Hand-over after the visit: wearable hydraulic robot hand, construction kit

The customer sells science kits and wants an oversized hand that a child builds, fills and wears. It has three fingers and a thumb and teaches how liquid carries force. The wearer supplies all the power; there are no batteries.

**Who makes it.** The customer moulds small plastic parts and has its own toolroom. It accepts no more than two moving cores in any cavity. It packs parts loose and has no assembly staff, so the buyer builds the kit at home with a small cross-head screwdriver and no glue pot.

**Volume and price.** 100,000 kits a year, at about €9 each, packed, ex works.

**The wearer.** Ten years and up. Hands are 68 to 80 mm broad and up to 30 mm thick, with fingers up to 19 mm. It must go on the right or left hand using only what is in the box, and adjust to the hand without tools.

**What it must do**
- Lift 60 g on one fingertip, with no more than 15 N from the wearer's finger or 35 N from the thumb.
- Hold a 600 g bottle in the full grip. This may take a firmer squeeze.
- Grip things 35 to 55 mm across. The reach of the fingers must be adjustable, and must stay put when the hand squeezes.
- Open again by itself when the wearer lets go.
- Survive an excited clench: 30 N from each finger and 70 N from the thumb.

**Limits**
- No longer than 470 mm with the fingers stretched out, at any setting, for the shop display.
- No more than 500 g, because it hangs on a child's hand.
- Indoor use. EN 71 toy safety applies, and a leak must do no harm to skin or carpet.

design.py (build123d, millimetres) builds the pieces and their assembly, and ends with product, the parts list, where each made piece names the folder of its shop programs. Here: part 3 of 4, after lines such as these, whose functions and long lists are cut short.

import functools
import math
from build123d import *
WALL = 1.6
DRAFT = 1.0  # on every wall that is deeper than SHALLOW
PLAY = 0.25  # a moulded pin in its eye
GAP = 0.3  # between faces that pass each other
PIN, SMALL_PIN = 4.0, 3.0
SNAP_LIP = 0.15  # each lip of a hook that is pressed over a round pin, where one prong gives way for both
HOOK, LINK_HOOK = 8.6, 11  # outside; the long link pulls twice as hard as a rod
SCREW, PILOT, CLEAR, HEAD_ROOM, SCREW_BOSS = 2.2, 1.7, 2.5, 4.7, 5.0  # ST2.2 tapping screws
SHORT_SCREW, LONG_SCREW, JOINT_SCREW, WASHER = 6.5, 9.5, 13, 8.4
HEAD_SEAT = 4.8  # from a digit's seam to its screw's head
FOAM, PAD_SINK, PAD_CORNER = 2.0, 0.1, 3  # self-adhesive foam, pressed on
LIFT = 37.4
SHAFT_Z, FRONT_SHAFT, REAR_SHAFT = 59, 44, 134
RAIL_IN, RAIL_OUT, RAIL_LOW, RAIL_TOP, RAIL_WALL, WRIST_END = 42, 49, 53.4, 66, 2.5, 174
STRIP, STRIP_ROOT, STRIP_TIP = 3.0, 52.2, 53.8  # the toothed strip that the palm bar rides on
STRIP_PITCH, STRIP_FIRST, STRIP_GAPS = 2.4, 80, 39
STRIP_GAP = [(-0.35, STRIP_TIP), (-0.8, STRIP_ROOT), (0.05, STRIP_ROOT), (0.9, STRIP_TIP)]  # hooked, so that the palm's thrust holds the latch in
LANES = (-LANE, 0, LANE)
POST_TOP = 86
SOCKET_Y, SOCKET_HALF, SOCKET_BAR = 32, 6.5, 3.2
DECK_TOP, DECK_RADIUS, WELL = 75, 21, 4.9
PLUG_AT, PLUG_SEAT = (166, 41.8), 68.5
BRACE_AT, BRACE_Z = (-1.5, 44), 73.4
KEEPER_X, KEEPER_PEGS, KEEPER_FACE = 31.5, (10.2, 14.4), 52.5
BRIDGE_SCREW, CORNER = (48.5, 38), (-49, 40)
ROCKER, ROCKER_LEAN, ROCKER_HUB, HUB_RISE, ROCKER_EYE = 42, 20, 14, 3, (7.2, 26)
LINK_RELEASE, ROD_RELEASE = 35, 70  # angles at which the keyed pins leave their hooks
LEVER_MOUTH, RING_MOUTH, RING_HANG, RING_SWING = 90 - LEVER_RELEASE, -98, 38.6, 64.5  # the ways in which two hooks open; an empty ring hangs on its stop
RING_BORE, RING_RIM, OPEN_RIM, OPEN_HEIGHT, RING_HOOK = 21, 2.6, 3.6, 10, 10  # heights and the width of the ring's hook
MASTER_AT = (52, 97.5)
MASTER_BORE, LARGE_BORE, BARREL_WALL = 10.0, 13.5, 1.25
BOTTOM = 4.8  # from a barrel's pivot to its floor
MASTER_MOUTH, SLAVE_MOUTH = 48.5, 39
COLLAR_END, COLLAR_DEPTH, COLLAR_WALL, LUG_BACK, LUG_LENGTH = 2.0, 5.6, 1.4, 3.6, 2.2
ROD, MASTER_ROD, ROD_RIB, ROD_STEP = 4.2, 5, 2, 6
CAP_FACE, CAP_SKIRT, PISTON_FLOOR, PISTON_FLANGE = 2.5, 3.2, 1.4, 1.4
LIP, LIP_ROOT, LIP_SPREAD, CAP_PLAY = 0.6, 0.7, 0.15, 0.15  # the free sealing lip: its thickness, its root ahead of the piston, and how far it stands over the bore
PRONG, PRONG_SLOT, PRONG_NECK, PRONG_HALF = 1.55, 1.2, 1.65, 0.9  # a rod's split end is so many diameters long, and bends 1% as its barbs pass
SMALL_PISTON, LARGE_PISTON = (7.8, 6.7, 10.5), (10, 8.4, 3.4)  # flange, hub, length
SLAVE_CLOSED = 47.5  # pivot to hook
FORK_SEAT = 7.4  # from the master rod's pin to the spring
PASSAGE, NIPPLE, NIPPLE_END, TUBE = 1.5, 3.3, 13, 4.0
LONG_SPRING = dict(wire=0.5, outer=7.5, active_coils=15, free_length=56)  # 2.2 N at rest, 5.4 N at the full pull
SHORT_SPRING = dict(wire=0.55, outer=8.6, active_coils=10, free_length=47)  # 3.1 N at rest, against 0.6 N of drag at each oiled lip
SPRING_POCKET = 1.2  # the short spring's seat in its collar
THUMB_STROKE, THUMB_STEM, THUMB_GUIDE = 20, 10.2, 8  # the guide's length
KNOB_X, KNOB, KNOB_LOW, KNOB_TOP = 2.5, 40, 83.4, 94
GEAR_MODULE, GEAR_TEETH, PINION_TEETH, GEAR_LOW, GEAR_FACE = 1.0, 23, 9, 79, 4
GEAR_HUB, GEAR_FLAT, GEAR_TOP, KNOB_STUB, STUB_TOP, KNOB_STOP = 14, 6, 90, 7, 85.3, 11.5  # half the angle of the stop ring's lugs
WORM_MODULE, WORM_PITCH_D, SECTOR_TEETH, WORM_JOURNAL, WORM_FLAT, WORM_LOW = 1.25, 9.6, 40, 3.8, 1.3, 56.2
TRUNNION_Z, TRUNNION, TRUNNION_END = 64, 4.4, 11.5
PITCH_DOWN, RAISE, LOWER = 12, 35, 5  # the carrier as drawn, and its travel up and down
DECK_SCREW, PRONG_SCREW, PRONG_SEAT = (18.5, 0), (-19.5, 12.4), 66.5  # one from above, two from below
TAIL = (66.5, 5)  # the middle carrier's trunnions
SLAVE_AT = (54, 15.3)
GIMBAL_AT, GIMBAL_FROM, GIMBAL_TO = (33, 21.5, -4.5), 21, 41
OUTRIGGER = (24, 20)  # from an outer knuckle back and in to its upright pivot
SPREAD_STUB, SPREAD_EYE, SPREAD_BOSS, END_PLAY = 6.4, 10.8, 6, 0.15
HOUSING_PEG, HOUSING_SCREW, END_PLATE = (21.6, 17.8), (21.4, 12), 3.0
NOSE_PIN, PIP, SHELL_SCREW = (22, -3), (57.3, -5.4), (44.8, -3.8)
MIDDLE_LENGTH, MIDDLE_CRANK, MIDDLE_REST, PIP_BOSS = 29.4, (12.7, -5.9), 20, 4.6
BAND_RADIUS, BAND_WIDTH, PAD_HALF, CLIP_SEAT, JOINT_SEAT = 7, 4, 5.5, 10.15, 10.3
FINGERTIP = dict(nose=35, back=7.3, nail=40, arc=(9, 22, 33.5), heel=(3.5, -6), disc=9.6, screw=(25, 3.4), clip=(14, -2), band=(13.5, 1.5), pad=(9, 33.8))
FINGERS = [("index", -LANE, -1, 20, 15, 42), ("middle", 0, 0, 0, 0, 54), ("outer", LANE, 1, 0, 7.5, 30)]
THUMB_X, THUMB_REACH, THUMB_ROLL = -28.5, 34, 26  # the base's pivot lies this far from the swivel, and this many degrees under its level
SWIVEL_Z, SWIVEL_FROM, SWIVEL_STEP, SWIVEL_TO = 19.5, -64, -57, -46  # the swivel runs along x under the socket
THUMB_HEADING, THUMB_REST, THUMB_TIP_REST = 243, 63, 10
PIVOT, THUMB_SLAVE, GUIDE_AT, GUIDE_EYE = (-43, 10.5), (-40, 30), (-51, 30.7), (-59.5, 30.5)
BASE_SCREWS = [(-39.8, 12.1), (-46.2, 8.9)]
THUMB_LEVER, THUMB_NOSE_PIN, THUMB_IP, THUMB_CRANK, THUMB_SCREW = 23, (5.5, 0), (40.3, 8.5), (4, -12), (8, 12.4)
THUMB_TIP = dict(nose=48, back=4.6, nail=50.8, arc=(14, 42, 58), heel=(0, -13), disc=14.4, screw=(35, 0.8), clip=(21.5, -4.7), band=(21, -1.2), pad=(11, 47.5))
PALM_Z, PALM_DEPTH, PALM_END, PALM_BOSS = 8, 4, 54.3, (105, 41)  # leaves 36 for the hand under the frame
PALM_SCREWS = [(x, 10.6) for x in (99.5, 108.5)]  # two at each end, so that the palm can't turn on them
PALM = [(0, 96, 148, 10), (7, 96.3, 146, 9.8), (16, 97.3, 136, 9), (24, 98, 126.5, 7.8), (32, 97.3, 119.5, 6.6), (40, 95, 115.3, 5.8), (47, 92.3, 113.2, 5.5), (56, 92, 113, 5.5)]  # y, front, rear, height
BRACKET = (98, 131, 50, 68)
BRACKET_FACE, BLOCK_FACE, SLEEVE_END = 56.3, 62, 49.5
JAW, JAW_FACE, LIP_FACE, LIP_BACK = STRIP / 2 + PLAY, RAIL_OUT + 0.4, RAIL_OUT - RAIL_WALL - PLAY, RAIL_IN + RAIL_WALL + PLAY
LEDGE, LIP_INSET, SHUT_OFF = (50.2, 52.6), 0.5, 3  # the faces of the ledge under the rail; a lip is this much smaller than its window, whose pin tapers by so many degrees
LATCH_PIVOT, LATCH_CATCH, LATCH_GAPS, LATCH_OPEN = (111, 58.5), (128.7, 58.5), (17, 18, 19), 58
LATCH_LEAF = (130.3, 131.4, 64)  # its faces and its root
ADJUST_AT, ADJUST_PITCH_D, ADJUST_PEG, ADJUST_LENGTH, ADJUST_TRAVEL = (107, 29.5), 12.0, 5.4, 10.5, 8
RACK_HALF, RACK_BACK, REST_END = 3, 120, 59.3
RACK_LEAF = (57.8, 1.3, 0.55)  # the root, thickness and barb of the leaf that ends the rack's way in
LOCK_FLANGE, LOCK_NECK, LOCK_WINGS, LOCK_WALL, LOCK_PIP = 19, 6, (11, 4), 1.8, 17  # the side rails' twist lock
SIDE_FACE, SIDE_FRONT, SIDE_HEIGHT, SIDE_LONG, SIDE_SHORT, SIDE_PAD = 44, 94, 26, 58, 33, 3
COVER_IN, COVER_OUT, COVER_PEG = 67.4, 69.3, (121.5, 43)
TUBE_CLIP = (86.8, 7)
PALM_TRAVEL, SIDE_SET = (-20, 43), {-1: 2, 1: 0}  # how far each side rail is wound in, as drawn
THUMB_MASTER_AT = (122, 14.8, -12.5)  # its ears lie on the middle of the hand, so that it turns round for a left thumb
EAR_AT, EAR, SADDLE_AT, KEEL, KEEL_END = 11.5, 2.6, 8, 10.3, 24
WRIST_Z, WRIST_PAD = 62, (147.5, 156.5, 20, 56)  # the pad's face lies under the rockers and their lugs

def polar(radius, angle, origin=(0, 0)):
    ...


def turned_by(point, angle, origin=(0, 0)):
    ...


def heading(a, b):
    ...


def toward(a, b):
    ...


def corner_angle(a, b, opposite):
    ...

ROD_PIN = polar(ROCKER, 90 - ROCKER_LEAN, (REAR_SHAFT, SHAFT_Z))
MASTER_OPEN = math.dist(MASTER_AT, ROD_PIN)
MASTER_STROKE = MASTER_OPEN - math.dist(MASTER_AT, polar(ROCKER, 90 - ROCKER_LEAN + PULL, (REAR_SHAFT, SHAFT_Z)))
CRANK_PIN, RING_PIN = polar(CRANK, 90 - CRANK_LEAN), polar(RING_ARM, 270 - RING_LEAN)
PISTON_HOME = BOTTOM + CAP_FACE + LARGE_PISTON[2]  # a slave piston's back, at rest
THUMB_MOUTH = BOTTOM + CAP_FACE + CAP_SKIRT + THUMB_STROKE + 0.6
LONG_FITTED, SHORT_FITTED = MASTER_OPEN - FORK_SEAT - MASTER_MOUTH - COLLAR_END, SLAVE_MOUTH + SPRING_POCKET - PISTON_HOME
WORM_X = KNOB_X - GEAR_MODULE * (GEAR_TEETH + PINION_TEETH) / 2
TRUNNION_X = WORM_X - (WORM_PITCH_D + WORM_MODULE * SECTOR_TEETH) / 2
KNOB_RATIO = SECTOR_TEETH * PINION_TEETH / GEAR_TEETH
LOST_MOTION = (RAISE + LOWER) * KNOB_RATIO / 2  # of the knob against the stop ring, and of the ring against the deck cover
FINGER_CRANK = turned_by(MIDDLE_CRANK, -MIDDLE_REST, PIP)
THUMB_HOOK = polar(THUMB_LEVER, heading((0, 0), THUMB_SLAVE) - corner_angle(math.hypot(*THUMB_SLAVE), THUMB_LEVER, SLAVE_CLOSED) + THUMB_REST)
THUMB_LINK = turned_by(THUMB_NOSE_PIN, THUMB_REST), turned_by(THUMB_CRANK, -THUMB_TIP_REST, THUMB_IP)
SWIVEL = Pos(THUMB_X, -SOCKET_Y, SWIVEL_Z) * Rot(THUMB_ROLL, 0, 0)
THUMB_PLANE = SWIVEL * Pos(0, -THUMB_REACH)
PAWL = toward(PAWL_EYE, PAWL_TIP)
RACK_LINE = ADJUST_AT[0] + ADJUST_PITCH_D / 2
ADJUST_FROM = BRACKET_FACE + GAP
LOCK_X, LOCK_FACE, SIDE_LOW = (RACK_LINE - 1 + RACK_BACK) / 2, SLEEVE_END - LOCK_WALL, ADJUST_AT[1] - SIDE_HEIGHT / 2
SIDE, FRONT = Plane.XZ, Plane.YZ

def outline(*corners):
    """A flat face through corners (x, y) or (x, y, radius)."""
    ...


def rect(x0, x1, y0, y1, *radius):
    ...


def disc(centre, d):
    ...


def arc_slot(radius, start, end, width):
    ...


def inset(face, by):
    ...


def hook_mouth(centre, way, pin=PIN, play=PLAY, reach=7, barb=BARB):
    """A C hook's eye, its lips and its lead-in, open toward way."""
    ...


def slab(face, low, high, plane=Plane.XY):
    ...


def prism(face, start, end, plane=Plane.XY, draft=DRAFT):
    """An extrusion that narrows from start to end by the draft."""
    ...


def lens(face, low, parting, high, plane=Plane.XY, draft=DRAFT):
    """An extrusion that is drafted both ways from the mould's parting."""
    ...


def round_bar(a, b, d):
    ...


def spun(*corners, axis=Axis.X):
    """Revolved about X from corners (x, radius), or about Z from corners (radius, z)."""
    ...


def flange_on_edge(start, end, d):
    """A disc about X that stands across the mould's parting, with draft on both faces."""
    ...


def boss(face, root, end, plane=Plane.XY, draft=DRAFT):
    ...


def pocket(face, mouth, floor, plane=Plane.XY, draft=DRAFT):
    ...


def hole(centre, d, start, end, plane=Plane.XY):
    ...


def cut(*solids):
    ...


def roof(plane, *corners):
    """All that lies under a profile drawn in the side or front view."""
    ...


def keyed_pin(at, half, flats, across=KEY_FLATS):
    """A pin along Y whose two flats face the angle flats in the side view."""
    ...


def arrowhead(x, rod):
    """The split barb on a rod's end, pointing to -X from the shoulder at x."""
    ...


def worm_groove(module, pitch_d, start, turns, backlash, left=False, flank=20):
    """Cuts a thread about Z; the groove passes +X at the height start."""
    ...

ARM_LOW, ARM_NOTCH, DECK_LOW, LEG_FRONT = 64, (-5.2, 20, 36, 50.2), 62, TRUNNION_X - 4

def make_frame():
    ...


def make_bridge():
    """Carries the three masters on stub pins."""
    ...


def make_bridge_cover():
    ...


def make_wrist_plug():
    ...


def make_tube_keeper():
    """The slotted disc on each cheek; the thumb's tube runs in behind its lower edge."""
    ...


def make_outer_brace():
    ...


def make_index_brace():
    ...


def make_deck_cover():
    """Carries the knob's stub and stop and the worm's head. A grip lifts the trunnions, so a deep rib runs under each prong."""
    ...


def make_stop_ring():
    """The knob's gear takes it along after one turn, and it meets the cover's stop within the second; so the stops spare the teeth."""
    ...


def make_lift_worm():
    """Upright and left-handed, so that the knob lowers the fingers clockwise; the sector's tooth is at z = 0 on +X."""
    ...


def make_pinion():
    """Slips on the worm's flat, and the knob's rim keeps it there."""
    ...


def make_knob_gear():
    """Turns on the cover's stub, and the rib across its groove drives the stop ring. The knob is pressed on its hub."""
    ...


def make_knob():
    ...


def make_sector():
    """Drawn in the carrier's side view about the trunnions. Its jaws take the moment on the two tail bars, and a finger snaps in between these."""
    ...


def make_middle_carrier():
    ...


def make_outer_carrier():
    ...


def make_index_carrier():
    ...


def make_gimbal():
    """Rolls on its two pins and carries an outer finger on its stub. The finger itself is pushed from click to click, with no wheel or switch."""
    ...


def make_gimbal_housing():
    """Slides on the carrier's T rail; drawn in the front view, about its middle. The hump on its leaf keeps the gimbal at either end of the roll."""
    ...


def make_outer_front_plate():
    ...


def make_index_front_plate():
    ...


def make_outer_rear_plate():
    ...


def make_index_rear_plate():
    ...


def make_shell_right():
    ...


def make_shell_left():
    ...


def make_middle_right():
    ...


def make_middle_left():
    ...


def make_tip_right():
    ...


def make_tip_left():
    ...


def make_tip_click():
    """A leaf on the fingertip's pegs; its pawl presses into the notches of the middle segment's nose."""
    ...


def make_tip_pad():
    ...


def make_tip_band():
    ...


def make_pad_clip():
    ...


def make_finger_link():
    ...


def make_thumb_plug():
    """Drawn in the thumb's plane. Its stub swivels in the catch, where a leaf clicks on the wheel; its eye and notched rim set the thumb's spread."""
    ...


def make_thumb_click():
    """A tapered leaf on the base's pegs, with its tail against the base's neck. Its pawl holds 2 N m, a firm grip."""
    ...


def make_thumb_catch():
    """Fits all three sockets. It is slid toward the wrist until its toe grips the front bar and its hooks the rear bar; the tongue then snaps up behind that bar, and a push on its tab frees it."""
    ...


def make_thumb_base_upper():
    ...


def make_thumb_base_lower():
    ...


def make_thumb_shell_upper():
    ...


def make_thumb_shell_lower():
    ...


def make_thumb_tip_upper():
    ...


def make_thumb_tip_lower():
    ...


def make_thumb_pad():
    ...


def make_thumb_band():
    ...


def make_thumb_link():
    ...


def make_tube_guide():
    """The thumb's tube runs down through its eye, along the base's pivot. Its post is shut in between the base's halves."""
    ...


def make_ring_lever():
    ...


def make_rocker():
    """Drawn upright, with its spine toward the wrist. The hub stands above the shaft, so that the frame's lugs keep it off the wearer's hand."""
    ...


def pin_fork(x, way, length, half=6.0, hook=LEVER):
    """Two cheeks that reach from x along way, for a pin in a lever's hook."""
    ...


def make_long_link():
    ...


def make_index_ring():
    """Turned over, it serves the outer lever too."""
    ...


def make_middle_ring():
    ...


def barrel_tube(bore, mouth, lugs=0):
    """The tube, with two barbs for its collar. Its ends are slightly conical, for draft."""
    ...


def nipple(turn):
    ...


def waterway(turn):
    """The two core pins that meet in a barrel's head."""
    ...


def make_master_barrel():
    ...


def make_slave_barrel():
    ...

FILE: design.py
def make_thumb_barrel():
    """Two ears in the line of its thrust are screwed to the palm's cradle, and the fin on its tongue bears on the cradle's keel."""
    ears = THUMB_MASTER_AT[1]
    with BuildPart() as barrel:
        barrel_tube(LARGE_BORE, THUMB_MOUTH)
        add(slab(rect(ears - KEEL_END, BOTTOM - 1, -6, 6, 1.5), -1, 1))
        add(prism(rect(ears - KEEL_END + 0.5, BOTTOM - 1, -1.1, 1.1), 0, KEEL) & roof(SIDE, (ears - KEEL_END, KEEL), (-4, KEEL), (BOTTOM - 1, 7)))
        add(slab(rect(-2.6, BOTTOM - 1, -2.6, 2.6), -2.3, 2.3))
        for way in (1, -1):
            add(slab(outline((ears - 7, way * 7.4), (ears - 3, way * (EAR_AT + 3), 2), (ears + 3, way * (EAR_AT + 3), 2), (ears + 7, way * 7.4)), -EAR / 2, EAR / 2))
            hole((ears, way * EAR_AT), CLEAR, -2, 2)
        nipple(-90)
        cut(*waterway(-90))
    return barrel.part


def collar_windows(bore, lugs):
    x = -LUG_BACK - 0.05
    return [Rot(lugs, 0, 0) * slab(rect(x, x + LUG_LENGTH + 0.4, way * (bore / 2), way * (bore / 2 + 30)), -2.1, 2.1) for way in (1, -1)]


def collar(bore, ears, lugs, rod=ROD, guide=0, clasp=0, spring=0):
    """Closes a barrel and guides the rod; its floor is at X = 0."""
    inside = bore + 2 * BARREL_WALL + 0.4
    with BuildPart() as piece:
        boss(disc((0, 0), inside + 2 * COLLAR_WALL + 0.2), -COLLAR_DEPTH, COLLAR_END, FRONT)
        boss(rect(-3.6, 3.6, -ears, ears, 1), -COLLAR_DEPTH, COLLAR_END - 0.6, FRONT)
        if clasp:
            boss(rect(0, clasp, -4.5, 4.5, 0.8), -COLLAR_DEPTH, COLLAR_END - 0.6, FRONT)
            boss(rect(-4.2, 4.2, -7.5, 7.5, 2.5), COLLAR_END - 0.1, COLLAR_END + 1.2, FRONT)
        pocket(disc((0, 0), inside), -COLLAR_DEPTH - 0.05, 0, FRONT)
        if spring:
            pocket(disc((0, 0), spring + PLAY), -0.1, SPRING_POCKET, FRONT)
        if guide:
            boss(disc((0, 0), rod + PLAY + 2 * WALL + 0.2), COLLAR_END - 0.1, guide, FRONT)
            pocket(disc((0, 0), rod + PLAY + 0.1), -0.1, guide + 0.1, FRONT, 0.6)
        else:
            hole((0, 0), rod + PLAY, -1, 4, FRONT)
        cut(*collar_windows(bore, lugs))
    return piece.part


@functools.cache
def make_master_collar():
    return collar(MASTER_BORE, 9, 0, MASTER_ROD)


@functools.cache
def make_large_collar():
    return collar(LARGE_BORE, 11, 90, clasp=10.8, spring=SHORT_SPRING["outer"])


def make_thumb_collar():
    return collar(LARGE_BORE, 11, 90, THUMB_STEM, THUMB_GUIDE)


def piston(flange, hub, length):
    """Its back is at X = 0; the rod's barb snaps through its floor."""
    with BuildPart() as piece:
        boss(disc((0, 0), flange), -length, PISTON_FLANGE - length, FRONT)
        boss(disc((0, 0), hub), PISTON_FLANGE - length, 0, FRONT, 0.6)
        pocket(disc((0, 0), hub - 2), -length - 0.1, -PISTON_FLOOR, FRONT, 0.6)
        cut(slab(rect(-PRONG_NECK - 0.05, PRONG_NECK + 0.05, -PRONG_HALF - 0.05, PRONG_HALF + 0.05), -2, 1, FRONT))
    return piece.part


@functools.cache
def make_small_piston():
    return piston(*SMALL_PISTON)


@functools.cache
def make_large_piston():
    return piston(*LARGE_PISTON)

def cap(bore, flange, hub):
    """A cup seal, stretched over the piston's flange, which begins at X = 0. Only its free lip touches the bore, and the water presses that on. It is oiled with silicone at assembly."""
    lip, waist, edge = bore / 2 + LIP_SPREAD, bore / 2 - CAP_PLAY, GAP - CAP_FACE
    with BuildPart() as piece:
        add(spun((-CAP_FACE, 0), (-CAP_FACE, waist - 2.6), (-LIP_ROOT, waist - 1.7), (-LIP_ROOT, waist - LIP - 0.1), (edge, lip - LIP), (edge, lip), (edge + 0.4, lip), (-LIP_ROOT, waist), (CAP_SKIRT, waist - 0.05),
                 (CAP_SKIRT, hub / 2), (PISTON_FLANGE, hub / 2), (PISTON_FLANGE, flange / 2), (0, flange / 2), (0, 0)))
    return piece.part


@functools.cache
def make_small_cap():
    return cap(MASTER_BORE, *SMALL_PISTON[:2])


@functools.cache
def make_large_cap():
    return cap(LARGE_BORE, *LARGE_PISTON[:2])


@functools.cache
def make_master_rod():
    """A cross-ribbed rod with its pin at the origin. The step inside the spring meets the collar at the end of the stroke."""
    end, step = MASTER_MOUTH - MASTER_OPEN, MASTER_MOUTH + COLLAR_END + MASTER_STROKE - MASTER_OPEN
    with BuildPart() as rod:
        add(spun((end, 0), (end, MASTER_ROD / 2), (step, MASTER_ROD / 2), (step, ROD_STEP / 2), (1 - FORK_SEAT, ROD_STEP / 2), (1 - FORK_SEAT, 0)))
        cut(*[slab(rect(end + PRONG * MASTER_ROD + 2, -FORK_SEAT - 1, y, 4 * y), z, 4 * z) for y in (-ROD_RIB / 2, ROD_RIB / 2) for z in (-ROD_RIB / 2, ROD_RIB / 2)])
        add(lens(rect(-FORK_SEAT, 2 - FORK_SEAT, -6, 6), -4, 0, 4))
        pin_fork(0, -1, FORK_SEAT - 0.5, 5.9)
        add(keyed_pin(0, 4, ROD_RELEASE - ROCKER_LEAN))
        arrowhead(end, MASTER_ROD)
    return rod.part


@functools.cache
def make_slave_rod():
    """Its hook is at the origin."""
    end = PISTON_HOME - SLAVE_CLOSED
    with BuildPart() as rod:
        add(round_bar((end, 0, 0), (-2, 0, 0), ROD))
        add(slab(disc((0, 0), HOOK - 1.8), -ROD / 2 - 0.05, ROD / 2 + 0.05))
        cut(slab(hook_mouth((0, 0), -90, SMALL_PIN), -3, 3))
        arrowhead(end, ROD)
    return rod.part


def make_thumb_rod():
    """Piston, ribbed stem and the ring for the wearer's thumb, all on one axis. The cap's back is at the origin; the disc meets the collar at the end of the stroke."""
    (flange, hub, _), step, r = LARGE_PISTON, THUMB_GUIDE + THUMB_STROKE, THUMB_STEM / 2
    with BuildPart() as rod:
        add([flange_on_edge(-CAP_SKIRT, PISTON_FLANGE - CAP_SKIRT, flange), round_bar((0.5 - CAP_SKIRT, 0, 0), (0.1, 0, 0), hub)])
        ribs = slab(rect(0.05, step + 0.5, -r - 1, r + 1), -1, 1) + lens(rect(0.05, step + 0.5, -1.1, 1.1), -r - 1, 0, r + 1)
        add(ribs & round_bar((0, 0, 0), (step + 1, 0, 0), THUMB_STEM))
        add(flange_on_edge(step, step + 2, THUMB_STEM + 2 * WALL))
        add(slab(rect(step + 1, step + 5, -5, 5) - disc((step + 3 + RING_BORE / 2, 0), RING_BORE + 1), -1.5, 1.5))
        add(Pos(step + 3 + RING_BORE / 2, 0) * spun(*[(RING_BORE / 2 + dr, z, 1.1) for dr, z in ((0, -2.8), (RING_RIM, -2.8), (RING_RIM, 2.8), (0, 2.8))], axis=Axis.Z))
    return rod.part


def spring(sizes, fitted):
    with BuildPart() as coil:
        add(slab(disc((0, 0), sizes["outer"]) - disc((0, 0), sizes["outer"] - 2 * sizes["wire"]), 0, fitted))
    return coil.part


@functools.cache
def make_long_spring():
    return spring(LONG_SPRING, LONG_FITTED)


@functools.cache
def make_short_spring():
    return spring(SHORT_SPRING, SHORT_FITTED)


# Palm bar


def palm_dome(way, wall=0.0):
    """The palm rest's skin (way 1) or the base's (way -1), or with wall the room in it."""
    sections = []
    for y, front, rear, height in [(-r[0], *r[1:]) for r in PALM[:0:-1]] + PALM:
        height = (height if way > 0 else PALM_DEPTH) - wall
        front, rear = front + 1.1 * wall, rear - wall * (1.1 + 0.6 * (7 < abs(y) < 35))
        middle, half, fullness = (front + rear) / 2, (rear - front) / 2, (2.6 + abs(y) / 25 if way > 0 else 6)
        turns = [math.pi * k / 12 for k in range(13)]
        points = [(middle - half * math.copysign(abs(math.cos(t)) ** (2 / fullness), math.cos(t)) * (1 - 0.02 * math.sin(t)), y, PALM_Z + way * height * abs(math.sin(t)) ** (2 / fullness) * (0 < k < 12))
                  for k, t in enumerate(turns)]
        sections.append(Wire([Edge.make_spline(points, parameters=list(range(13))), Edge.make_line(points[-1], points[0])]))
    return Solid.make_loft(sections)


def palm_limit(way, end):
    return prism(rect(80, 160, -end, end), PALM_Z - way * 0.01, PALM_Z + way * 15)


def palm_screw_cores(way):
    return [round_bar((x, way * (PALM_END - 6), z), (x, way * 90, z), PILOT) for x, z in PALM_SCREWS]


def make_palm_rest():
    with BuildPart() as rest:
        add(palm_dome(1) & palm_limit(1, PALM_END))
        cut(palm_dome(1, 1.8) & palm_limit(1, PALM_END - 1.8))
        for way in (1, -1):
            boss([rect(x - 2.2, x + 2.2, way * (PALM_END - 7.5), way * (PALM_END - 1)) for x, _ in PALM_SCREWS], PALM_Z + 4.4, PALM_Z)
            boss(disc((PALM_BOSS[0], way * PALM_BOSS[1]), SCREW_BOSS), PALM_Z + 4.6, PALM_Z - 1.2)
            hole((PALM_BOSS[0], way * PALM_BOSS[1]), PILOT, PALM_Z - 2, PALM_Z + 4.4)
            cut(*palm_screw_cores(way))
    return rest.part


def make_palm_base():
    x, y, z = THUMB_MASTER_AT
    low, seat = PALM_Z - PALM_DEPTH, z + EAR / 2
    with BuildPart() as base:
        add(palm_dome(-1) & palm_limit(-1, PALM_END))
        cut(palm_dome(-1, 1.7) & palm_limit(-1, PALM_END - 1.8))
        for way in (1, -1):
            at = (PALM_BOSS[0], way * PALM_BOSS[1])
            boss(disc(at, 7.4), low + 1, PALM_Z - 1.2)
            hole(at, HEAD_ROOM, low - 1, low + 1.3)
            hole(at, CLEAR, low, PALM_Z)
        # the cradle of the thumb's master, alike to both sides: two saddles, two walls with the screws' bosses, and a keel
        boss([rect(x - EAR_AT, x + EAR_AT, at - 1, at + 1) for at in (SADDLE_AT, -SADDLE_AT)], low + 1, z + 3)
        boss(rect(x - 1.1, x + 1.1, -KEEL_END - 1, KEEL_END + 1), low + 1, z + KEEL)
        for at, reach in ((x - EAR_AT, 32), (x + EAR_AT, 15)):
            side = [(reach, low + 1), (reach, low - 1), (SADDLE_AT + 1.6, z + 5.5), (SADDLE_AT + 1.4, z + 2.5)]
            add(prism(rect(at - 1.1, at + 1.1, -reach, reach), low + 1, z) & slab(outline(*side, *((-w, h) for w, h in side[::-1])), 0, 200, FRONT))
            boss(disc((at, 0), SCREW_BOSS + 0.6), low + 1, seat)
            pocket(disc((at, 0), PILOT + 0.1), seat - 0.1, seat + LONG_SCREW, draft=0.6)
        cut(round_bar((x, -y, z), (x, y, z), LARGE_BORE + 2 * BARREL_WALL + 0.05))
    return base.part


def jaw_bays(low, high):
    x0, x1 = BRACKET[:2]
    return [rect(a, b, low + 1.7, high - 1.7, 1) for a, b in ((x0 + 2, (x0 + x1) / 2 - 0.7), ((x0 + x1) / 2 + 0.7, x1 - 2.6))]


def lip_pins():
    """The two pins that core a bracket's lower jaw and form the faces of its lips."""
    waist = (BLOCK_FACE - JAW_FACE) * math.tan(math.radians(DRAFT))
    return [prism(bay, BLOCK_FACE, JAW_FACE, SIDE) + prism(inset(bay, waist), JAW_FACE, LIP_FACE, SIDE, SHUT_OFF) for bay in jaw_bays(BRACKET[2], SHAFT_Z - JAW)]


def bracket():
    """The thumb side's bracket: it clasps the toothed strip, hooks into the groove under the rail, and carries latch, worm, rack and one end of the palm."""
    x0, x1, z0, z1 = BRACKET
    with BuildPart() as piece:
        plate = outline((x0 + 0.4, z0 + 1), (x1 - 0.4, z0 + 1), (x1 - 0.4, 34, 4), (115.5, PALM_Z - 6.2, 2), (89.2, PALM_Z - 6.2, 2), (89.2, PALM_Z + 5, 4), (99, 36, 6))
        add(slab(plate, PALM_END, BRACKET_FACE, SIDE))
        boss(plate - Face(inset(plate, 2.5).outer_wire().offset_2d(0.8)), PALM_END + 0.1, PALM_END - 2.8, SIDE)
        fillet(piece.faces().filter_by(Axis.Y).sort_by(Axis.Y)[1].edges(), 0.5)  # the root of the rim
        # the clip for the thumb's tube
        add(slab(disc(TUBE_CLIP, TUBE + 3) - hook_mouth(TUBE_CLIP, -110, TUBE), PALM_END, BRACKET_FACE, SIDE))
        for low, high, radius in ((SHAFT_Z + JAW, z1, (2.5,)), (SHAFT_Z - JAW, z0, (1,))):
            block = outline((x0, low), (x1, low), (x1, high, *radius), (x0, high, *radius))
            add(lens(block, JAW_FACE, PALM_END, BLOCK_FACE, SIDE) & slab(outline((x0 - 1, -45), (x1 + 1, -45), (x1 + 1, 3 - BLOCK_FACE), (x1 - 3, -BLOCK_FACE - 1), (x0 + 2, -BLOCK_FACE - 1), (x0 - 1, 2 - BLOCK_FACE)), 0, 80))
        pocket(jaw_bays(SHAFT_Z + JAW, z1), RAIL_OUT, BLOCK_FACE - 2, SIDE)
        # two lips on a ledge run in the groove under the rail, so that the hand can't spread the bracket off its strip
        boss(rect(x0 + 1, x1 - 1.6, *LEDGE), JAW_FACE + 0.6, LIP_BACK, SIDE)
        boss([inset(bay, LIP_INSET) for bay in jaw_bays(z0, SHAFT_Z - JAW)], LIP_FACE, LIP_BACK, SIDE)
        cut(*lip_pins())
        boss(rect(x0 + 1.4, x0 + 4, SHAFT_Z - 3, SHAFT_Z + 3), PALM_END, BLOCK_FACE - 1, SIDE)
        boss(rect(LATCH_PIVOT[0] - 6.4, LATCH_PIVOT[0] - 4.1, SHAFT_Z - 3, SHAFT_Z + 3), PALM_END, BLOCK_FACE - 0.1, SIDE)
        add([round_bar((x, -w, SHAFT_Z - 3), (x, -w, SHAFT_Z + 3), SMALL_PIN) for x, w in (LATCH_PIVOT, LATCH_CATCH)])
        # the worm's peg, the rack's sleeve and its back rest
        z = ADJUST_AT[1]
        boss(disc(ADJUST_AT, ADJUST_PEG), BRACKET_FACE - 0.1, COVER_IN, SIDE, 0.6)
        hole(ADJUST_AT, PILOT, COVER_IN + 1, COVER_IN - 7, SIDE)
        pocket(disc(ADJUST_AT, 2.6), PALM_END - 0.1, COVER_IN - 8.4, SIDE)
        way = rect(RACK_LINE - 1.15, RACK_BACK + 0.15, z - RACK_HALF - 0.15, z + RACK_HALF + 0.15)
        add(lens(rect(RACK_LINE - 2.8, RACK_BACK + 1.8, z - RACK_HALF - 1.8, z + RACK_HALF + 1.8), SLEEVE_END, PALM_END, BRACKET_FACE - 0.1, SIDE))
        pocket(way, SLEEVE_END - 0.1, BRACKET_FACE + 0.1, SIDE, 0.6)
        boss(rect(RACK_BACK + 0.12, RACK_BACK + 2, z - 2.5, z + 2.5), BRACKET_FACE - 0.1, REST_END, SIDE, 0.6)
        for at in PALM_SCREWS:
            hole(at, CLEAR, 50, 60, SIDE)
        hole(COVER_PEG, SMALL_PIN + PLAY, 50, 60, SIDE)
    return piece.part


def make_thumb_side_bracket():
    return bracket()


def make_outer_bracket():
    return mirror(bracket(), Plane.XZ)


def side_cover():
    with BuildPart() as cover:
        plan = outline((91, 3, 2), (114, 3, 2), (129, 35, 4), (129, 48, 2), (110, 48, 2), (103, 34, 3), (99.5, 20, 3))
        slope = lambda less: slab(outline((-50, -4), (less - 57.5, -4), (less - 60, 2), (less - COVER_OUT, 20), (less - COVER_OUT, 55), (-50, 55)), 0, 200, FRONT)
        add(prism(plan, BRACKET_FACE, COVER_OUT + 1, SIDE) & slope(0))
        cut(prism(outline((93.7, 4.7), (112.9, 4.7), (127.3, 35.4), (127.3, 46.3), (111.1, 46.3), (104.6, 33.4), (101.1, 19.4)), BRACKET_FACE - 0.1, COVER_OUT, SIDE) & slope(COVER_OUT - COVER_IN))
        pocket(disc(ADJUST_AT, ADJUST_PITCH_D + 3.8), BRACKET_FACE - 0.1, COVER_IN - 0.01, SIDE)
        boss(disc(COVER_PEG, 4.4), COVER_IN + 0.5, BRACKET_FACE, SIDE)
        boss(disc(COVER_PEG, SMALL_PIN), BRACKET_FACE + 0.5, PALM_END, SIDE)
        boss(disc(ADJUST_AT, 7.4) - disc(ADJUST_AT, HEAD_ROOM), COVER_OUT - 0.1, COVER_OUT + 1.6, SIDE)
        hole(ADJUST_AT, CLEAR, 60, 80, SIDE)
        cut(slab(rect(RACK_LINE - 1.2, RACK_BACK + RACK_LEAF[2] + 0.2, ADJUST_AT[1] - RACK_HALF - 0.2, ADJUST_AT[1] + RACK_HALF + 0.2), COVER_IN - 0.5, 80, SIDE))
    return cover.part


def make_thumb_side_cover():
    return side_cover()


def make_outer_side_cover():
    return mirror(side_cover(), Plane.XZ)


@functools.cache
def make_latch():
    """Drawn from above, with Y outward. Three teeth enter the strip; the catch pin takes their thrust, and clicks in behind the hump of a leaf. The handle's foot rests on the strip."""
    (x, w), (near, far, root) = LATCH_PIVOT, LATCH_LEAF
    reach = LATCH_CATCH[0] - x
    tooth = [(dx + along, y + 0.3) for (dx, y), along in zip(STRIP_GAP, (0.17, 0.17, 0.05, 0.05))]
    teeth = [(STRIP_FIRST + k * STRIP_PITCH + dx, y) for k in LATCH_GAPS for dx, y in tooth]
    with BuildPart() as latch:
        body = outline((x - 0.4, w + 4.6), (x - 2.6, w + 2.8), (x - 3.4, w), (x - 3.2, w - 3, 1), (x + 8, w - 3.4), *teeth, (128, 56), (132.8, 56), (134.5, STRIP_TIP + 0.1, 0.8), (139, STRIP_TIP + 0.1, 1),
                       (142, 60, 1), (142, 65, 1), (134, 66.6, 6), (x + 6.5, 66.4, 3), (x + 2, 63.9))
        add(slab(body, -1.6, 1.6))
        grip = outline((127, root + 0.2, 0.6), (133, root + 0.2), (134, 62.5, 0.6), (141.8, 62.5, 0.6), (141.8, 64.8, 0.6), (134, 66.3), (127, 66.3, 0.6))
        boss(grip, -2.9, 0.1)
        boss(grip, 0, 2.9)
        room = Pos(x, w) * arc_slot(reach, -14, 0, SMALL_PIN + 0.1) + rect(near - 0.8, near, 55, root, 0.35) - disc(polar(reach + 1.95, -4.4, LATCH_PIVOT), 1.8)
        cut(*[slab(face, -2, 2) for face in (hook_mouth(LATCH_PIVOT, -90, SMALL_PIN, barb=SNAP_LIP), room, rect(far, far + 0.9, 55.2, root, 0.4))])
    return latch.part


def adjuster_bore():
    return slab(disc((0, 0), ADJUST_PEG + PLAY), -1, ADJUST_LENGTH + 30)


@functools.cache
def make_adjusting_worm():
    """The wearer rolls it with a finger; at 4.8 degrees of lead it holds the side rail where it is set."""
    tip, root = ADJUST_PITCH_D / 2 + 1, ADJUST_PITCH_D / 2 - 1.3
    with BuildPart() as worm:
        add(spun((0, 0), (3.3, 0), (root, 0.2), (tip, 1.1), (tip, ADJUST_LENGTH - 1.1), (root, ADJUST_LENGTH - 0.2), (3.3, ADJUST_LENGTH), (0, ADJUST_LENGTH), axis=Axis.Z))
        worm_groove(1, ADJUST_PITCH_D, ADJUST_LENGTH / 2 - 3 * math.pi, 6, 0.15)
        cut(adjuster_bore())
    return worm.part


@functools.cache
def make_rack():
    """Drawn fully out, with X outward and its teeth toward +Y of the pitch line. The side rail lies between its flange and two wings, and the pip on a leaf keeps it level."""
    back, end, axis = RACK_LINE - RACK_BACK, COVER_OUT + 0.2, RACK_LINE - LOCK_X
    middle, floor, (span, wing) = ADJUST_FROM + ADJUST_LENGTH / 2, LOCK_FACE - LOCK_WALL - 0.05, LOCK_WINGS
    teeth = [(middle + k * math.pi + dx, y) for k in range(-1, 3) for dx, y in ((-1.1, -1.25), (-0.3, 1), (0.3, 1), (1.1, -1.25))]
    (root, thick, barb), catch = RACK_LEAF, REST_END + ADJUST_TRAVEL
    with BuildPart() as rack:
        add(slab(outline((SLEEVE_END - 0.5, back), (SLEEVE_END - 0.5, 1), (BRACKET_FACE - 0.2, 1), (BRACKET_FACE + 0.6, -1.25), *teeth, (end, -1.25),
                         (end, back + 0.1), (catch + 0.4, back - barb), (catch, back - barb), (catch, back)), -RACK_HALF, RACK_HALF))
        cut(slab(rect(root, end + 1, back + thick, back + thick + 0.8, 0.35), -4, 4))
        for way in (1, -1):
            pocket(rect(SLEEVE_END + 1, BRACKET_FACE - 0.8, back + 1.8, -0.8), way * RACK_HALF, way * 0.9)
        with Locations((0, axis)):
            add([flange_on_edge(LOCK_FACE, SLEEVE_END, LOCK_FLANGE), round_bar((floor - 0.5, 0, 0), (LOCK_FACE + 0.5, 0, 0), LOCK_NECK)])
            add(slab(disc((0, 0), span) & rect(-span, span, -wing / 2, wing / 2), SIDE_FACE + 0.1, floor, FRONT))
            add(slab(rect(LOCK_FACE + 0.05, LOCK_FACE + 1.25, 0, LOCK_PIP + 1.8), -2, 2))
        add(Pos(0, axis + LOCK_PIP) * spun((SIDE_FACE + 1.6, 0), (SIDE_FACE + 1.6, 0.9), (SIDE_FACE + 2.3, 1.4), (LOCK_FACE + 0.5, 1.4), (LOCK_FACE + 0.5, 0)))
    return rack.part


def side_rail_face(length):
    top = SIDE_LOW + SIDE_HEIGHT
    return outline((SIDE_FRONT, SIDE_LOW, 1.5), (SIDE_FRONT + length, SIDE_LOW, 7), (SIDE_FRONT + length, top, 7), (SIDE_FRONT, top, 1.5))


def side_rail(length):
    """Steadies the side of the hand, and fits either rack. The wings pass its keyhole, and a quarter turn locks it."""
    (x, z), (span, wing) = (LOCK_X, ADJUST_AT[1]), LOCK_WINGS
    with BuildPart() as rail:
        add(slab(side_rail_face(length), SIDE_FACE, SIDE_FACE + 2, SIDE))
        boss(disc((x, z), LOCK_FLANGE), SIDE_FACE + 1, LOCK_FACE, SIDE)
        pocket(disc((x, z), span + 4), SIDE_FACE - 0.1, LOCK_FACE - LOCK_WALL, SIDE)
        cut(slab(disc((x, z), LOCK_NECK + PLAY) + Pos(x, z) * rect(-(wing + PLAY) / 2, (wing + PLAY) / 2, -(span + PLAY) / 2, (span + PLAY) / 2), 40, 55, SIDE))
        hole((x - LOCK_PIP, z), 2.4, 40, 55, SIDE)
    return rail.part


def make_short_side_rail():
    return side_rail(SIDE_SHORT)


def make_long_side_rail():
    return mirror(side_rail(SIDE_LONG), Plane.XZ)


def flat_pad(length, width):
    with BuildPart() as pad:
        add(slab(rect(0, length, 0, width, PAD_CORNER), 0, SIDE_PAD))
    return pad.part


SHORT_PAD_SIZE, LONG_PAD_SIZE = [(length - 3, SIDE_HEIGHT - 3) for length in (SIDE_SHORT, SIDE_LONG)]
WRIST_PAD_SIZE = (WRIST_PAD[1] - WRIST_PAD[0], 2 * WRIST_PAD[2])


def make_short_pad():
    return flat_pad(*SHORT_PAD_SIZE)


def make_long_pad():
    return flat_pad(*LONG_PAD_SIZE)


def make_wrist_pad():
    return flat_pad(*WRIST_PAD_SIZE)


# Bought screws


def tapping_screw(length, washer=0):
    with BuildPart() as screw:
        head = [(washer / 2, 0), (washer / 2, 0.6), (2.1, 0.6)] if washer else [(2.1, 0)]
        add(spun((0, -length), (0.2, -length), (SCREW / 2, 1.76 - length), (SCREW / 2, 0), *head, (2.1, 1.06), (1.4, 1.83), (0, 1.83), axis=Axis.Z))
        cut(slab(rect(-1.1, 1.1, -0.25, 0.25) + rect(-0.25, 0.25, -1.1, 1.1), 0.8, 2))
    return screw.part


@functools.cache
def make_short_screw():
    return tapping_screw(SHORT_SCREW)


@functools.cache
def make_long_screw():
    return tapping_screw(LONG_SCREW)


@functools.cache
def make_joint_screw():
    return tapping_screw(JOINT_SCREW)


@functools.cache
def make_washer_screw():
    return tapping_screw(SHORT_SCREW, WASHER)


# Places

HAND = Pos(0, 0, LIFT)
UPRIGHT, ACROSS, DIGIT = SIDE.location, FRONT.location, Plane((0, 0, 0), x_dir=(-1, 0, 0), z_dir=(0, 1, 0)).location
OVER, ALONG = Rot(180, 0, 0), Rot(0, 90, 0)
OUTWARD = {-1: Rot(90, 0, 0), 1: Rot(-90, 0, 0)}  # Z out of the thumb side or the outer side
BOTH = (-1, 1)

TRUNNIONS = HAND * Pos(TRUNNION_X, 0, TRUNNION_Z) * Rot(0, -PITCH_DOWN, 0)
BED = TRUNNIONS * Pos(-TAIL[0], 0, -TAIL[1])
WORM, KNOB_AXIS = HAND * Pos(WORM_X, 0, 0) * Rot(0, 0, 180), HAND * Pos(KNOB_X, 0, 0)
GIMBALS = {side: BED * Pos(GIMBAL_AT[0], side * GIMBAL_AT[1], GIMBAL_AT[2]) * Rot(-side * roll, 0, 0) for _, _, side, roll, _, _ in FINGERS if side}
CARRIERS = [GIMBALS[side] * Rot(0, 0, -side * spread) * Pos(-OUTRIGGER[0], side * OUTRIGGER[1], -GIMBAL_AT[2]) if side else BED for _, _, side, _, spread, _ in FINGERS]
HOUSINGS = {side: BED * Pos((GIMBAL_FROM + GIMBAL_TO) / 2, 0, 0) * Rot(0, 0, 90 - 90 * side) * ACROSS for side in BOTH}
FRONT_PLATES, REAR_PLATES = BED * Pos(GIMBAL_FROM, 0, 0) * ACROSS, BED * Pos(GIMBAL_TO, 0, 0) * ACROSS
SHELLS = [at * DIGIT for at in CARRIERS]
MIDDLES = [at * Pos(*PIP) * Rot(0, 0, -MIDDLE_REST) for at in SHELLS]
TIPS = [at * Pos(MIDDLE_LENGTH, 0) * Rot(0, 0, -finger[5]) for at, finger in zip(MIDDLES, FINGERS)]
FINGER_LINKS = [at * toward(NOSE_PIN, FINGER_CRANK) for at in SHELLS]

THUMB_SWIVEL = HAND * SWIVEL * Pos(SWIVEL_TO - THUMB_X, 0) * ALONG
THUMB_BASE = HAND * THUMB_PLANE * Rot(0, 0, THUMB_HEADING) * Pos(-PIVOT[0], -PIVOT[1])
THUMB = THUMB_BASE * Rot(0, 0, -THUMB_REST)
THUMB_END = THUMB * Pos(*THUMB_IP) * Rot(0, 0, -THUMB_TIP_REST)
THUMB_PIN = turned_by(THUMB_HOOK, -THUMB_REST)

LEVERS = [HAND * Pos(FRONT_SHAFT, lane, SHAFT_Z) for lane in LANES]
ROCKERS = [HAND * Pos(REAR_SHAFT, lane, SHAFT_Z) * UPRIGHT for lane in LANES]
LONG_LINKS = [at * Pos(CRANK_PIN[0], 0, CRANK_PIN[1]) for at in LEVERS]
RINGS = [at * Pos(RING_PIN[0], 0, RING_PIN[1]) * Rot(0, RING_HANG, 0) for at in LEVERS]
MASTERS = [HAND * Pos(0, lane, 0) * UPRIGHT * toward(MASTER_AT, ROD_PIN) for lane in LANES]
MASTER_RODS = [at * Pos(MASTER_OPEN, 0) * Rot(-90, 0, 0) for at in MASTERS]
SMALL_PISTONS = [at * Pos(MASTER_MOUTH - MASTER_OPEN, 0) for at in MASTER_RODS]
SLAVES = [at * Pos(-SLAVE_AT[0], SLAVE_AT[1]) for at in SHELLS] + [THUMB_BASE * toward(THUMB_SLAVE, THUMB_PIN)]
THUMB_MASTER = HAND * Pos(THUMB_MASTER_AT) * Rot(0, 0, -90)
THUMB_ROD = THUMB_MASTER * Pos(THUMB_MOUTH, 0) * Rot(90, 0, 0)
LARGE_PISTONS = [at * Pos(PISTON_HOME, 0) for at in SLAVES]
LARGE_CAPS = [at * Pos(-LARGE_PISTON[2], 0) for at in LARGE_PISTONS] + [THUMB_ROD * Pos(-CAP_SKIRT, 0)]

ADJUSTERS = {side: HAND * Pos(ADJUST_AT[0], 0, ADJUST_AT[1]) * OUTWARD[side] for side in BOTH}
WOUND_IN = {side: Pos(0, -side * SIDE_SET[side], 0) * HAND for side in BOTH}
LATCHES = {-1: HAND * Pos(0, 0, SHAFT_Z) * OVER, 1: HAND * Pos(0, 0, SHAFT_Z)}

SHORT_SCREWS = {"bridge": [HAND * Pos(BRIDGE_SCREW[0], side * BRIDGE_SCREW[1], POST_TOP + 2) for side in BOTH],
                "deck": [HAND * Pos(*DECK_SCREW, DECK_TOP + 2)],
                "palm base": [HAND * Pos(PALM_BOSS[0], side * PALM_BOSS[1], PALM_Z - PALM_DEPTH + 1.3) * OVER for side in BOTH],
                "bracket": [HAND * Pos(x, side * BRACKET_FACE, z) * OUTWARD[side] for side in BOTH for x, z in PALM_SCREWS],
                "side cover": [ADJUSTERS[side] * Pos(0, 0, COVER_OUT) for side in BOTH]}
LONG_SCREWS = {"prongs": [HAND * Pos(PRONG_SCREW[0], side * PRONG_SCREW[1], DECK_LOW) * OVER for side in BOTH],
               "shell": [at * Pos(*SHELL_SCREW, HEAD_SEAT) for at in SHELLS],
               "tip": [at * Pos(*FINGERTIP["screw"], HEAD_SEAT) for at in TIPS],
               "front plate": [FRONT_PLATES * Pos(side * HOUSING_SCREW[0], HOUSING_SCREW[1], -END_PLATE) * OVER for side in BOTH],
               "rear plate": [REAR_PLATES * Pos(side * HOUSING_SCREW[0], HOUSING_SCREW[1], END_PLATE) for side in BOTH],
               "thumb master": [THUMB_MASTER * Pos(THUMB_MASTER_AT[1], side * EAR_AT, -EAR / 2) * OVER for side in BOTH],
               "thumb base": [THUMB_BASE * Pos(*at, HEAD_SEAT) for at in BASE_SCREWS],
               "thumb shell": [THUMB * Pos(*THUMB_SCREW, -HEAD_SEAT) * OVER],
               "thumb tip": [THUMB_END * Pos(*THUMB_TIP["screw"], -HEAD_SEAT) * OVER]}
WASHER_SCREWS = [KNOB_AXIS * Pos(0, 0, STUB_TOP)] + [GIMBALS[side] * Pos(0, 0, SPREAD_BOSS - GIMBAL_AT[2] + END_PLAY) for side in BOTH] \
    + [THUMB_SWIVEL * Pos(0, 0, SWIVEL_FROM - SWIVEL_TO - 0.1) * OVER]
CLIPS = [at * Pos(*sizes["clip"]) * Rot(0, turn, 0) * Pos(0, 0, CLIP_SEAT) for at, sizes in [(at, FINGERTIP) for at in TIPS] + [(THUMB_END, THUMB_TIP)] for turn in (0, 180)]

if __name__ == "__main__":
    assembly = Compound(children=[
        HAND * make_frame(),  # Frame-1
        HAND * make_bridge(),  # Bridge-1
        *[HAND * Pos(BRIDGE_SCREW[0], side * BRIDGE_SCREW[1], POST_TOP + 2) * Rot(0, 0, 90 - 90 * side) * make_bridge_cover() for side in BOTH],  # Bridge cover
        *[HAND * Pos(PLUG_AT[0], side * PLUG_AT[1], PLUG_SEAT) * make_wrist_plug() for side in BOTH],  # Wrist plug
        *[HAND * Pos(KEEPER_X, side * KEEPER_FACE, SHAFT_Z) * OUTWARD[side] * make_tube_keeper() for side in BOTH],  # Tube keeper
        HAND * Pos(0, 0, BRACE_Z) * make_index_brace(),  # Index brace-1
        HAND * Pos(0, 0, BRACE_Z) * make_outer_brace(),  # Outer brace-1
        HAND * make_deck_cover(),  # Deck cover-1
        WORM * Pos(0, 0, TRUNNION_Z) * make_lift_worm(),  # Lift worm-1
        WORM * Pos(0, 0, GEAR_LOW) * make_pinion(),  # Pinion-1
        KNOB_AXIS * Pos(0, 0, DECK_TOP + 2) * make_stop_ring(),  # Stop ring-1
        KNOB_AXIS * Pos(0, 0, GEAR_LOW) * make_knob_gear(),  # Knob gear-1
        KNOB_AXIS * Pos(0, 0, KNOB_LOW) * make_knob(),  # Knob-1
        TRUNNIONS * UPRIGHT * make_sector(),  # Sector-1
        BED * make_middle_carrier(),  # Middle carrier-1
        *[HOUSINGS[side] * make_gimbal_housing() for side in BOTH],  # Gimbal housing
        FRONT_PLATES * make_index_front_plate(),  # Index front plate-1
        FRONT_PLATES * make_outer_front_plate(),  # Outer front plate-1
        REAR_PLATES * make_index_rear_plate(),  # Index rear plate-1
        REAR_PLATES * make_outer_rear_plate(),  # Outer rear plate-1
        *[GIMBALS[side] * make_gimbal() for side in BOTH],  # Gimbal
        CARRIERS[0] * make_index_carrier(),  # Index carrier-1
        CARRIERS[2] * make_outer_carrier(),  # Outer carrier-1
        *[at * make_shell_left() for at in SHELLS],  # Shell left
        *[at * make_shell_right() for at in SHELLS],  # Shell right
        *[at * make_middle_left() for at in MIDDLES],  # Middle left
        *[at * make_middle_right() for at in MIDDLES],  # Middle right
        *[at * make_finger_link() for at in FINGER_LINKS],  # Finger link
        *[at * make_tip_left() for at in TIPS],  # Tip left
        *[at * make_tip_right() for at in TIPS],  # Tip right
        *[at * make_tip_click() for at in TIPS],  # Tip click
        *[at * make_tip_pad() for at in TIPS],  # Tip pad
        *[at * make_tip_band() for at in TIPS],  # Tip band
        *[at * make_pad_clip() for at in CLIPS],  # Pad clip
        HAND * Pos(0, -SOCKET_Y, 0) * make_thumb_catch(),  # Thumb catch-1

        HAND * THUMB_PLANE * make_thumb_plug(),  # Thumb plug-1
        THUMB_BASE * make_thumb_base_lower(),  # Thumb base lower-1
        THUMB_BASE * make_thumb_base_upper(),  # Thumb base upper-1
        THUMB_BASE * PAWL * make_thumb_click(),  # Thumb click-1
        THUMB_BASE * make_tube_guide(),  # Tube guide-1
        THUMB * make_thumb_shell_lower(),  # Thumb shell lower-1
        THUMB * make_thumb_shell_upper(),  # Thumb shell upper-1
        THUMB * toward(*THUMB_LINK) * make_thumb_link(),  # Thumb link-1
        THUMB_END * make_thumb_tip_lower(),  # Thumb tip lower-1
        THUMB_END * make_thumb_tip_upper(),  # Thumb tip upper-1
        THUMB_END * make_thumb_pad(),  # Thumb pad-1
        THUMB_END * make_thumb_band(),  # Thumb band-1
        *[at * UPRIGHT * make_ring_lever() for at in LEVERS],  # Ring lever
        *[at * make_index_ring() for at in (RINGS[0], RINGS[2] * OVER)],  # Index ring
        RINGS[1] * make_middle_ring(),  # Middle ring-1
        *[at * make_long_link() for at in LONG_LINKS],  # Long link
        *[at * Rot(0, 0, -ROCKER_LEAN) * make_rocker() for at in ROCKERS],  # Rocker
        *[at * make_master_barrel() for at in MASTERS],  # Master barrel
        *[at * Pos(MASTER_MOUTH, 0) * make_master_collar() for at in MASTERS],  # Master collar
        *[at * make_master_rod() for at in MASTER_RODS],  # Master rod
        *[at * make_small_piston() for at in SMALL_PISTONS],  # Small piston
        *[at * Pos(-SMALL_PISTON[2], 0) * make_small_cap() for at in SMALL_PISTONS],  # Small cap
        *[at * Pos(MASTER_MOUTH + COLLAR_END, 0) * ALONG * make_long_spring() for at in MASTERS],  # Long spring
        *[at * make_slave_barrel() for at in SLAVES],  # Slave barrel
        *[at * Pos(SLAVE_MOUTH, 0) * make_large_collar() for at in SLAVES],  # Large collar
        *[at * Pos(SLAVE_CLOSED, 0) * make_slave_rod() for at in SLAVES],  # Slave rod
        *[at * make_large_piston() for at in LARGE_PISTONS],  # Large piston
        *[at * make_large_cap() for at in LARGE_CAPS],  # Large cap
        *[at * Pos(PISTON_HOME, 0) * ALONG * make_short_spring() for at in SLAVES],  # Short spring
        THUMB_MASTER * make_thumb_barrel(),  # Thumb barrel-1
        THUMB_ROD * make_thumb_collar(),  # Thumb collar-1
        THUMB_ROD * make_thumb_rod(),  # Thumb rod-1
        HAND * make_palm_rest(),  # Palm rest-1
        HAND * make_palm_base(),  # Palm base-1
        HAND * make_thumb_side_bracket(),  # Thumb side bracket-1
        HAND * make_outer_bracket(),  # Outer bracket-1
        HAND * make_thumb_side_cover(),  # Thumb side cover-1
        HAND * make_outer_side_cover(),  # Outer side cover-1
        *[LATCHES[side] * make_latch() for side in BOTH],  # Latch
        *[ADJUSTERS[side] * Pos(0, 0, ADJUST_FROM) * Rot(0, 0, SIDE_SET[side] * 360 / math.pi) * make_adjusting_worm() for side in BOTH],  # Adjusting worm
        *[WOUND_IN[side] * Pos(RACK_LINE, 0, ADJUST_AT[1]) * Rot(90 - 90 * side, 0, 90) * make_rack() for side in BOTH],  # Rack
        WOUND_IN[-1] * make_short_side_rail(),  # Short side rail-1
        WOUND_IN[1] * make_long_side_rail(),  # Long side rail-1
        WOUND_IN[-1] * Pos(SIDE_FRONT + 1.5, SIDE_PAD - SIDE_FACE, SIDE_LOW + 1.5) * UPRIGHT * make_short_pad(),  # Short pad-1
        WOUND_IN[1] * Pos(SIDE_FRONT + 1.5, SIDE_FACE, SIDE_LOW + 1.5) * UPRIGHT * make_long_pad(),  # Long pad-1
        HAND * Pos(WRIST_PAD[0], -WRIST_PAD[2], WRIST_PAD[3] - SIDE_PAD) * make_wrist_pad(),  # Wrist pad-1
        *[at * make_short_screw() for group in SHORT_SCREWS.values() for at in group],  # Short screw
        *[at * make_long_screw() for group in LONG_SCREWS.values() for at in group],  # Long screw
        *[at * Pos(0, 0, JOINT_SEAT) * make_joint_screw() for at in MIDDLES],  # Joint screw
        *[at * make_washer_screw() for at in WASHER_SCREWS],  # Washer screw
    ])

    # What the pieces are made of

    COLOURS = {
        "#1b2a7a plastic": ["Frame"],
        "#eeeef2 plastic": ["Lift worm", "Knob gear", "Stop ring", "Shell left", "Shell right", "Thumb shell lower", "Thumb shell upper", "Ring lever", "Rocker"],
        "#b4b3b8 plastic": ["Bridge cover", "Wrist plug", "Tube keeper", "Index brace", "Outer brace", "Deck cover", "Middle carrier", "Index carrier", "Outer carrier", "Index front plate",
                            "Outer front plate", "Thumb base lower", "Thumb base upper", "Thumb rod", "Thumb side cover", "Outer side cover"],
        "#2b292b plastic": ["Bridge", "Gimbal housing", "Middle left", "Middle right", "Thumb plug", "Thumb click", "Index ring", "Palm rest", "Thumb side bracket", "Outer bracket"],
        "#f7b112 plastic": ["Knob", "Sector", "Index rear plate", "Outer rear plate", "Finger link", "Tip left", "Tip right", "Thumb catch", "Thumb link", "Thumb tip lower", "Thumb tip upper",
                            "Middle ring", "Long link", "Palm base", "Latch", "Adjusting worm"],
        "#e8401c plastic": ["Pinion", "Gimbal", "Tip click", "Pad clip", "Tube guide", "Master collar", "Master rod", "Small piston", "Large collar", "Slave rod", "Large piston", "Rack",
                            "Thumb collar", "Short side rail", "Long side rail"]}
    KINDS = [(names, "ABS", finish) for finish, names in COLOURS.items()] + [
        (["Master barrel", "Slave barrel", "Thumb barrel"], "PP", "#1d9be0 clear plastic"),
        (["Small cap", "Large cap"], "TPE", "#d8281c rubber"),
        (["Long spring", "Short spring"], "spring steel", "nickel"),
        (["Tip pad", "Tip band", "Thumb pad", "Thumb band", "Short pad", "Long pad", "Wrist pad"], "foam", "black rubber")]
    pieces = {name: {"folder": name.lower().replace(" ", "_"), "material": material, "finish": finish} for names, material, finish in KINDS for name in names}
    pieces["Tip click"]["flexible"] = True
    pieces |= {name: {"bought": f"TAPPING {SCREW}x{length}"} for name, length in (("Short screw", SHORT_SCREW), ("Long screw", LONG_SCREW), ("Joint screw", JOINT_SCREW))}
    pieces["Washer screw"] = {"bought": f"washer-head tapping screw {SCREW} x {SHORT_SCREW}", "material": "steel", "finish": "zinc steel", "grams": 0.45,
                              "threads": [{"male": True, "d": SCREW, "pitch": -0.99, "from": [0, 0, 0], "to": [0, 0, -SHORT_SCREW]}]}

    def numbered(kind, groups):
        count = iter(range(1, 99))
        return {use: [f"{kind}-{next(count)}" for _ in places] for use, places in groups.items()}

    SCREWS = numbered("Short screw", SHORT_SCREWS) | numbered("Long screw", LONG_SCREWS)

    def point(at, *local):
        return list((at * Pos(*local or (0, 0, 0))).position)

    def way(at, *local):
        return list((at * Pos(*local)).position - at.position)

    bodies, joins, joints, loops, couples, stops, springs, cables, drives, tools = {"frame": ["Frame-1"]}, [], [], [], [], [], [], [], [], []
    limbs, followers, bends = [], [], []

    def hinge(name, on, copies, at, travel=None, sense=1, **more):
        """A body on a hinge of its own name, about the Z of at."""
        bodies[name] = copies
        joints.append({"name": name, "type": "hinge", "on": on, "moves": name, "at": point(at), "axis": way(at, 0, 0, sense), **({"range": [round(v, 2) for v in travel]} if travel else {}), **more})

    def slide(name, on, copies, at, travel, sense=1, **more):
        """A body on a slide of its own name, along the X of at."""
        bodies[name] = copies
        joints.append({"name": name, "type": "slide", "on": on, "moves": name, "at": point(at), "axis": way(at, sense, 0, 0), "range": [round(v, 2) for v in travel], **more})

    def pin(a, b, at):
        loops.append({"between": [a, b], "at": point(at), "axis": way(at, 0, 0, 1)})

    def stop(joint, at, a, b):
        stops.append({"joint": joint, "at": round(at, 2), "between": [a, b]})

    def click(name, of, box, root, sense, lift, ridge):
        """A leaf of a piece that rides over a ridge or pin; it bends about the Z of root."""
        limbs.append({"name": name, "of": of, "box": box, "at": point(root), "axis": way(root, 0, 0, sense), "range": [0, lift]})
        followers.append({"joint": name, "between": [name, ridge], "toward": -1})

    def swept(values):
        return min(values), max(values)

    def linkage(pivot, hook, stroke, nose, joint, crank):
        """The ranges of a digit's knuckle, slave, next joint and link over the slave's stroke; hook, nose, joint and crank lie in the shell as drawn."""
        rows, arms = [], (math.hypot(*pivot), math.hypot(*hook))
        for k in range(21):
            bend = corner_angle(*arms, SLAVE_CLOSED + stroke * k / 20) - corner_angle(*arms, SLAVE_CLOSED)
            moved = turned_by(nose, bend)
            fold = lambda p: heading(joint, p) % 360 + corner_angle(math.dist(joint, p), math.dist(joint, crank), math.dist(nose, crank))
            curl = fold(nose) - fold(moved)
            swing = heading(moved, polar(math.dist(joint, crank), fold(moved), joint)) - bend - heading(nose, crank)
            rows.append((bend, heading(pivot, turned_by(hook, -bend)) - heading(pivot, hook), curl, swing))
        return [swept(column) for column in zip(*rows)]

    # Knob train and carriers

    hinge("knob", "frame", ["Knob gear-1", "Knob-1"], KNOB_AXIS * Pos(0, 0, GEAR_LOW + 3), (-LOWER * KNOB_RATIO, RAISE * KNOB_RATIO))
    hinge("worm", "frame", ["Lift worm-1", "Pinion-1"], WORM * Pos(0, 0, TRUNNION_Z))
    hinge("carrier", "frame", ["Middle carrier-1", "Sector-1", "Gimbal housing-1", "Gimbal housing-2", "Index front plate-1", "Outer front plate-1", "Index rear plate-1", "Outer rear plate-1",
                               *SCREWS["front plate"], *SCREWS["rear plate"]], TRUNNIONS * UPRIGHT, (-LOWER, RAISE), -1, holds_by=["Lift worm-1", "Sector-1"])
    couples += [{"follows": "worm", "drive": "knob", "ratio": -GEAR_TEETH / PINION_TEETH, "between": ["Pinion-1", "Knob gear-1"]},
                {"follows": "carrier", "drive": "worm", "ratio": -1 / SECTOR_TEETH, "between": ["Sector-1", "Lift worm-1"]}]
    hinge("stop ring", "frame", ["Stop ring-1"], KNOB_AXIS * Pos(0, 0, DECK_TOP + 3), (0, LOST_MOTION))
    followers.append({"joint": "stop ring", "between": ["Stop ring-1", "Knob gear-1"], "pushed": True})
    for end in (0, LOST_MOTION):  # these end the knob's range too
        stop("stop ring", end, "Stop ring-1", "Deck cover-1")
    joins += [["Knob-1", "Knob gear-1", "press"], ["Sector-1", "Middle carrier-1", "snap"], ["Wrist pad-1", "Frame-1", "glue"]]
    for n, hand in ((1, "Index"), (2, "Outer")):
        joins += [[f"{hand} {end} plate-1", f"Gimbal housing-{n}", "press"] for end in ("front", "rear")]
        joins += [[f"Bridge cover-{n}", "Bridge-1", "press"], *([copy, "Frame-1", "press"] for copy in (f"Wrist plug-{n}", f"Tube keeper-{n}", f"{hand} brace-1"))]

    # Slaves, masters and digits

    PRESSURE, PEAK_PRESSURE = 0.2, 0.5  # N/mm2: 13 N and 30 N on a finger's ring and lever; 29 N and 72 N, an adult's firm pinch, straight on the thumb's ring
    THRUST = math.pi * LARGE_BORE ** 2 / 4
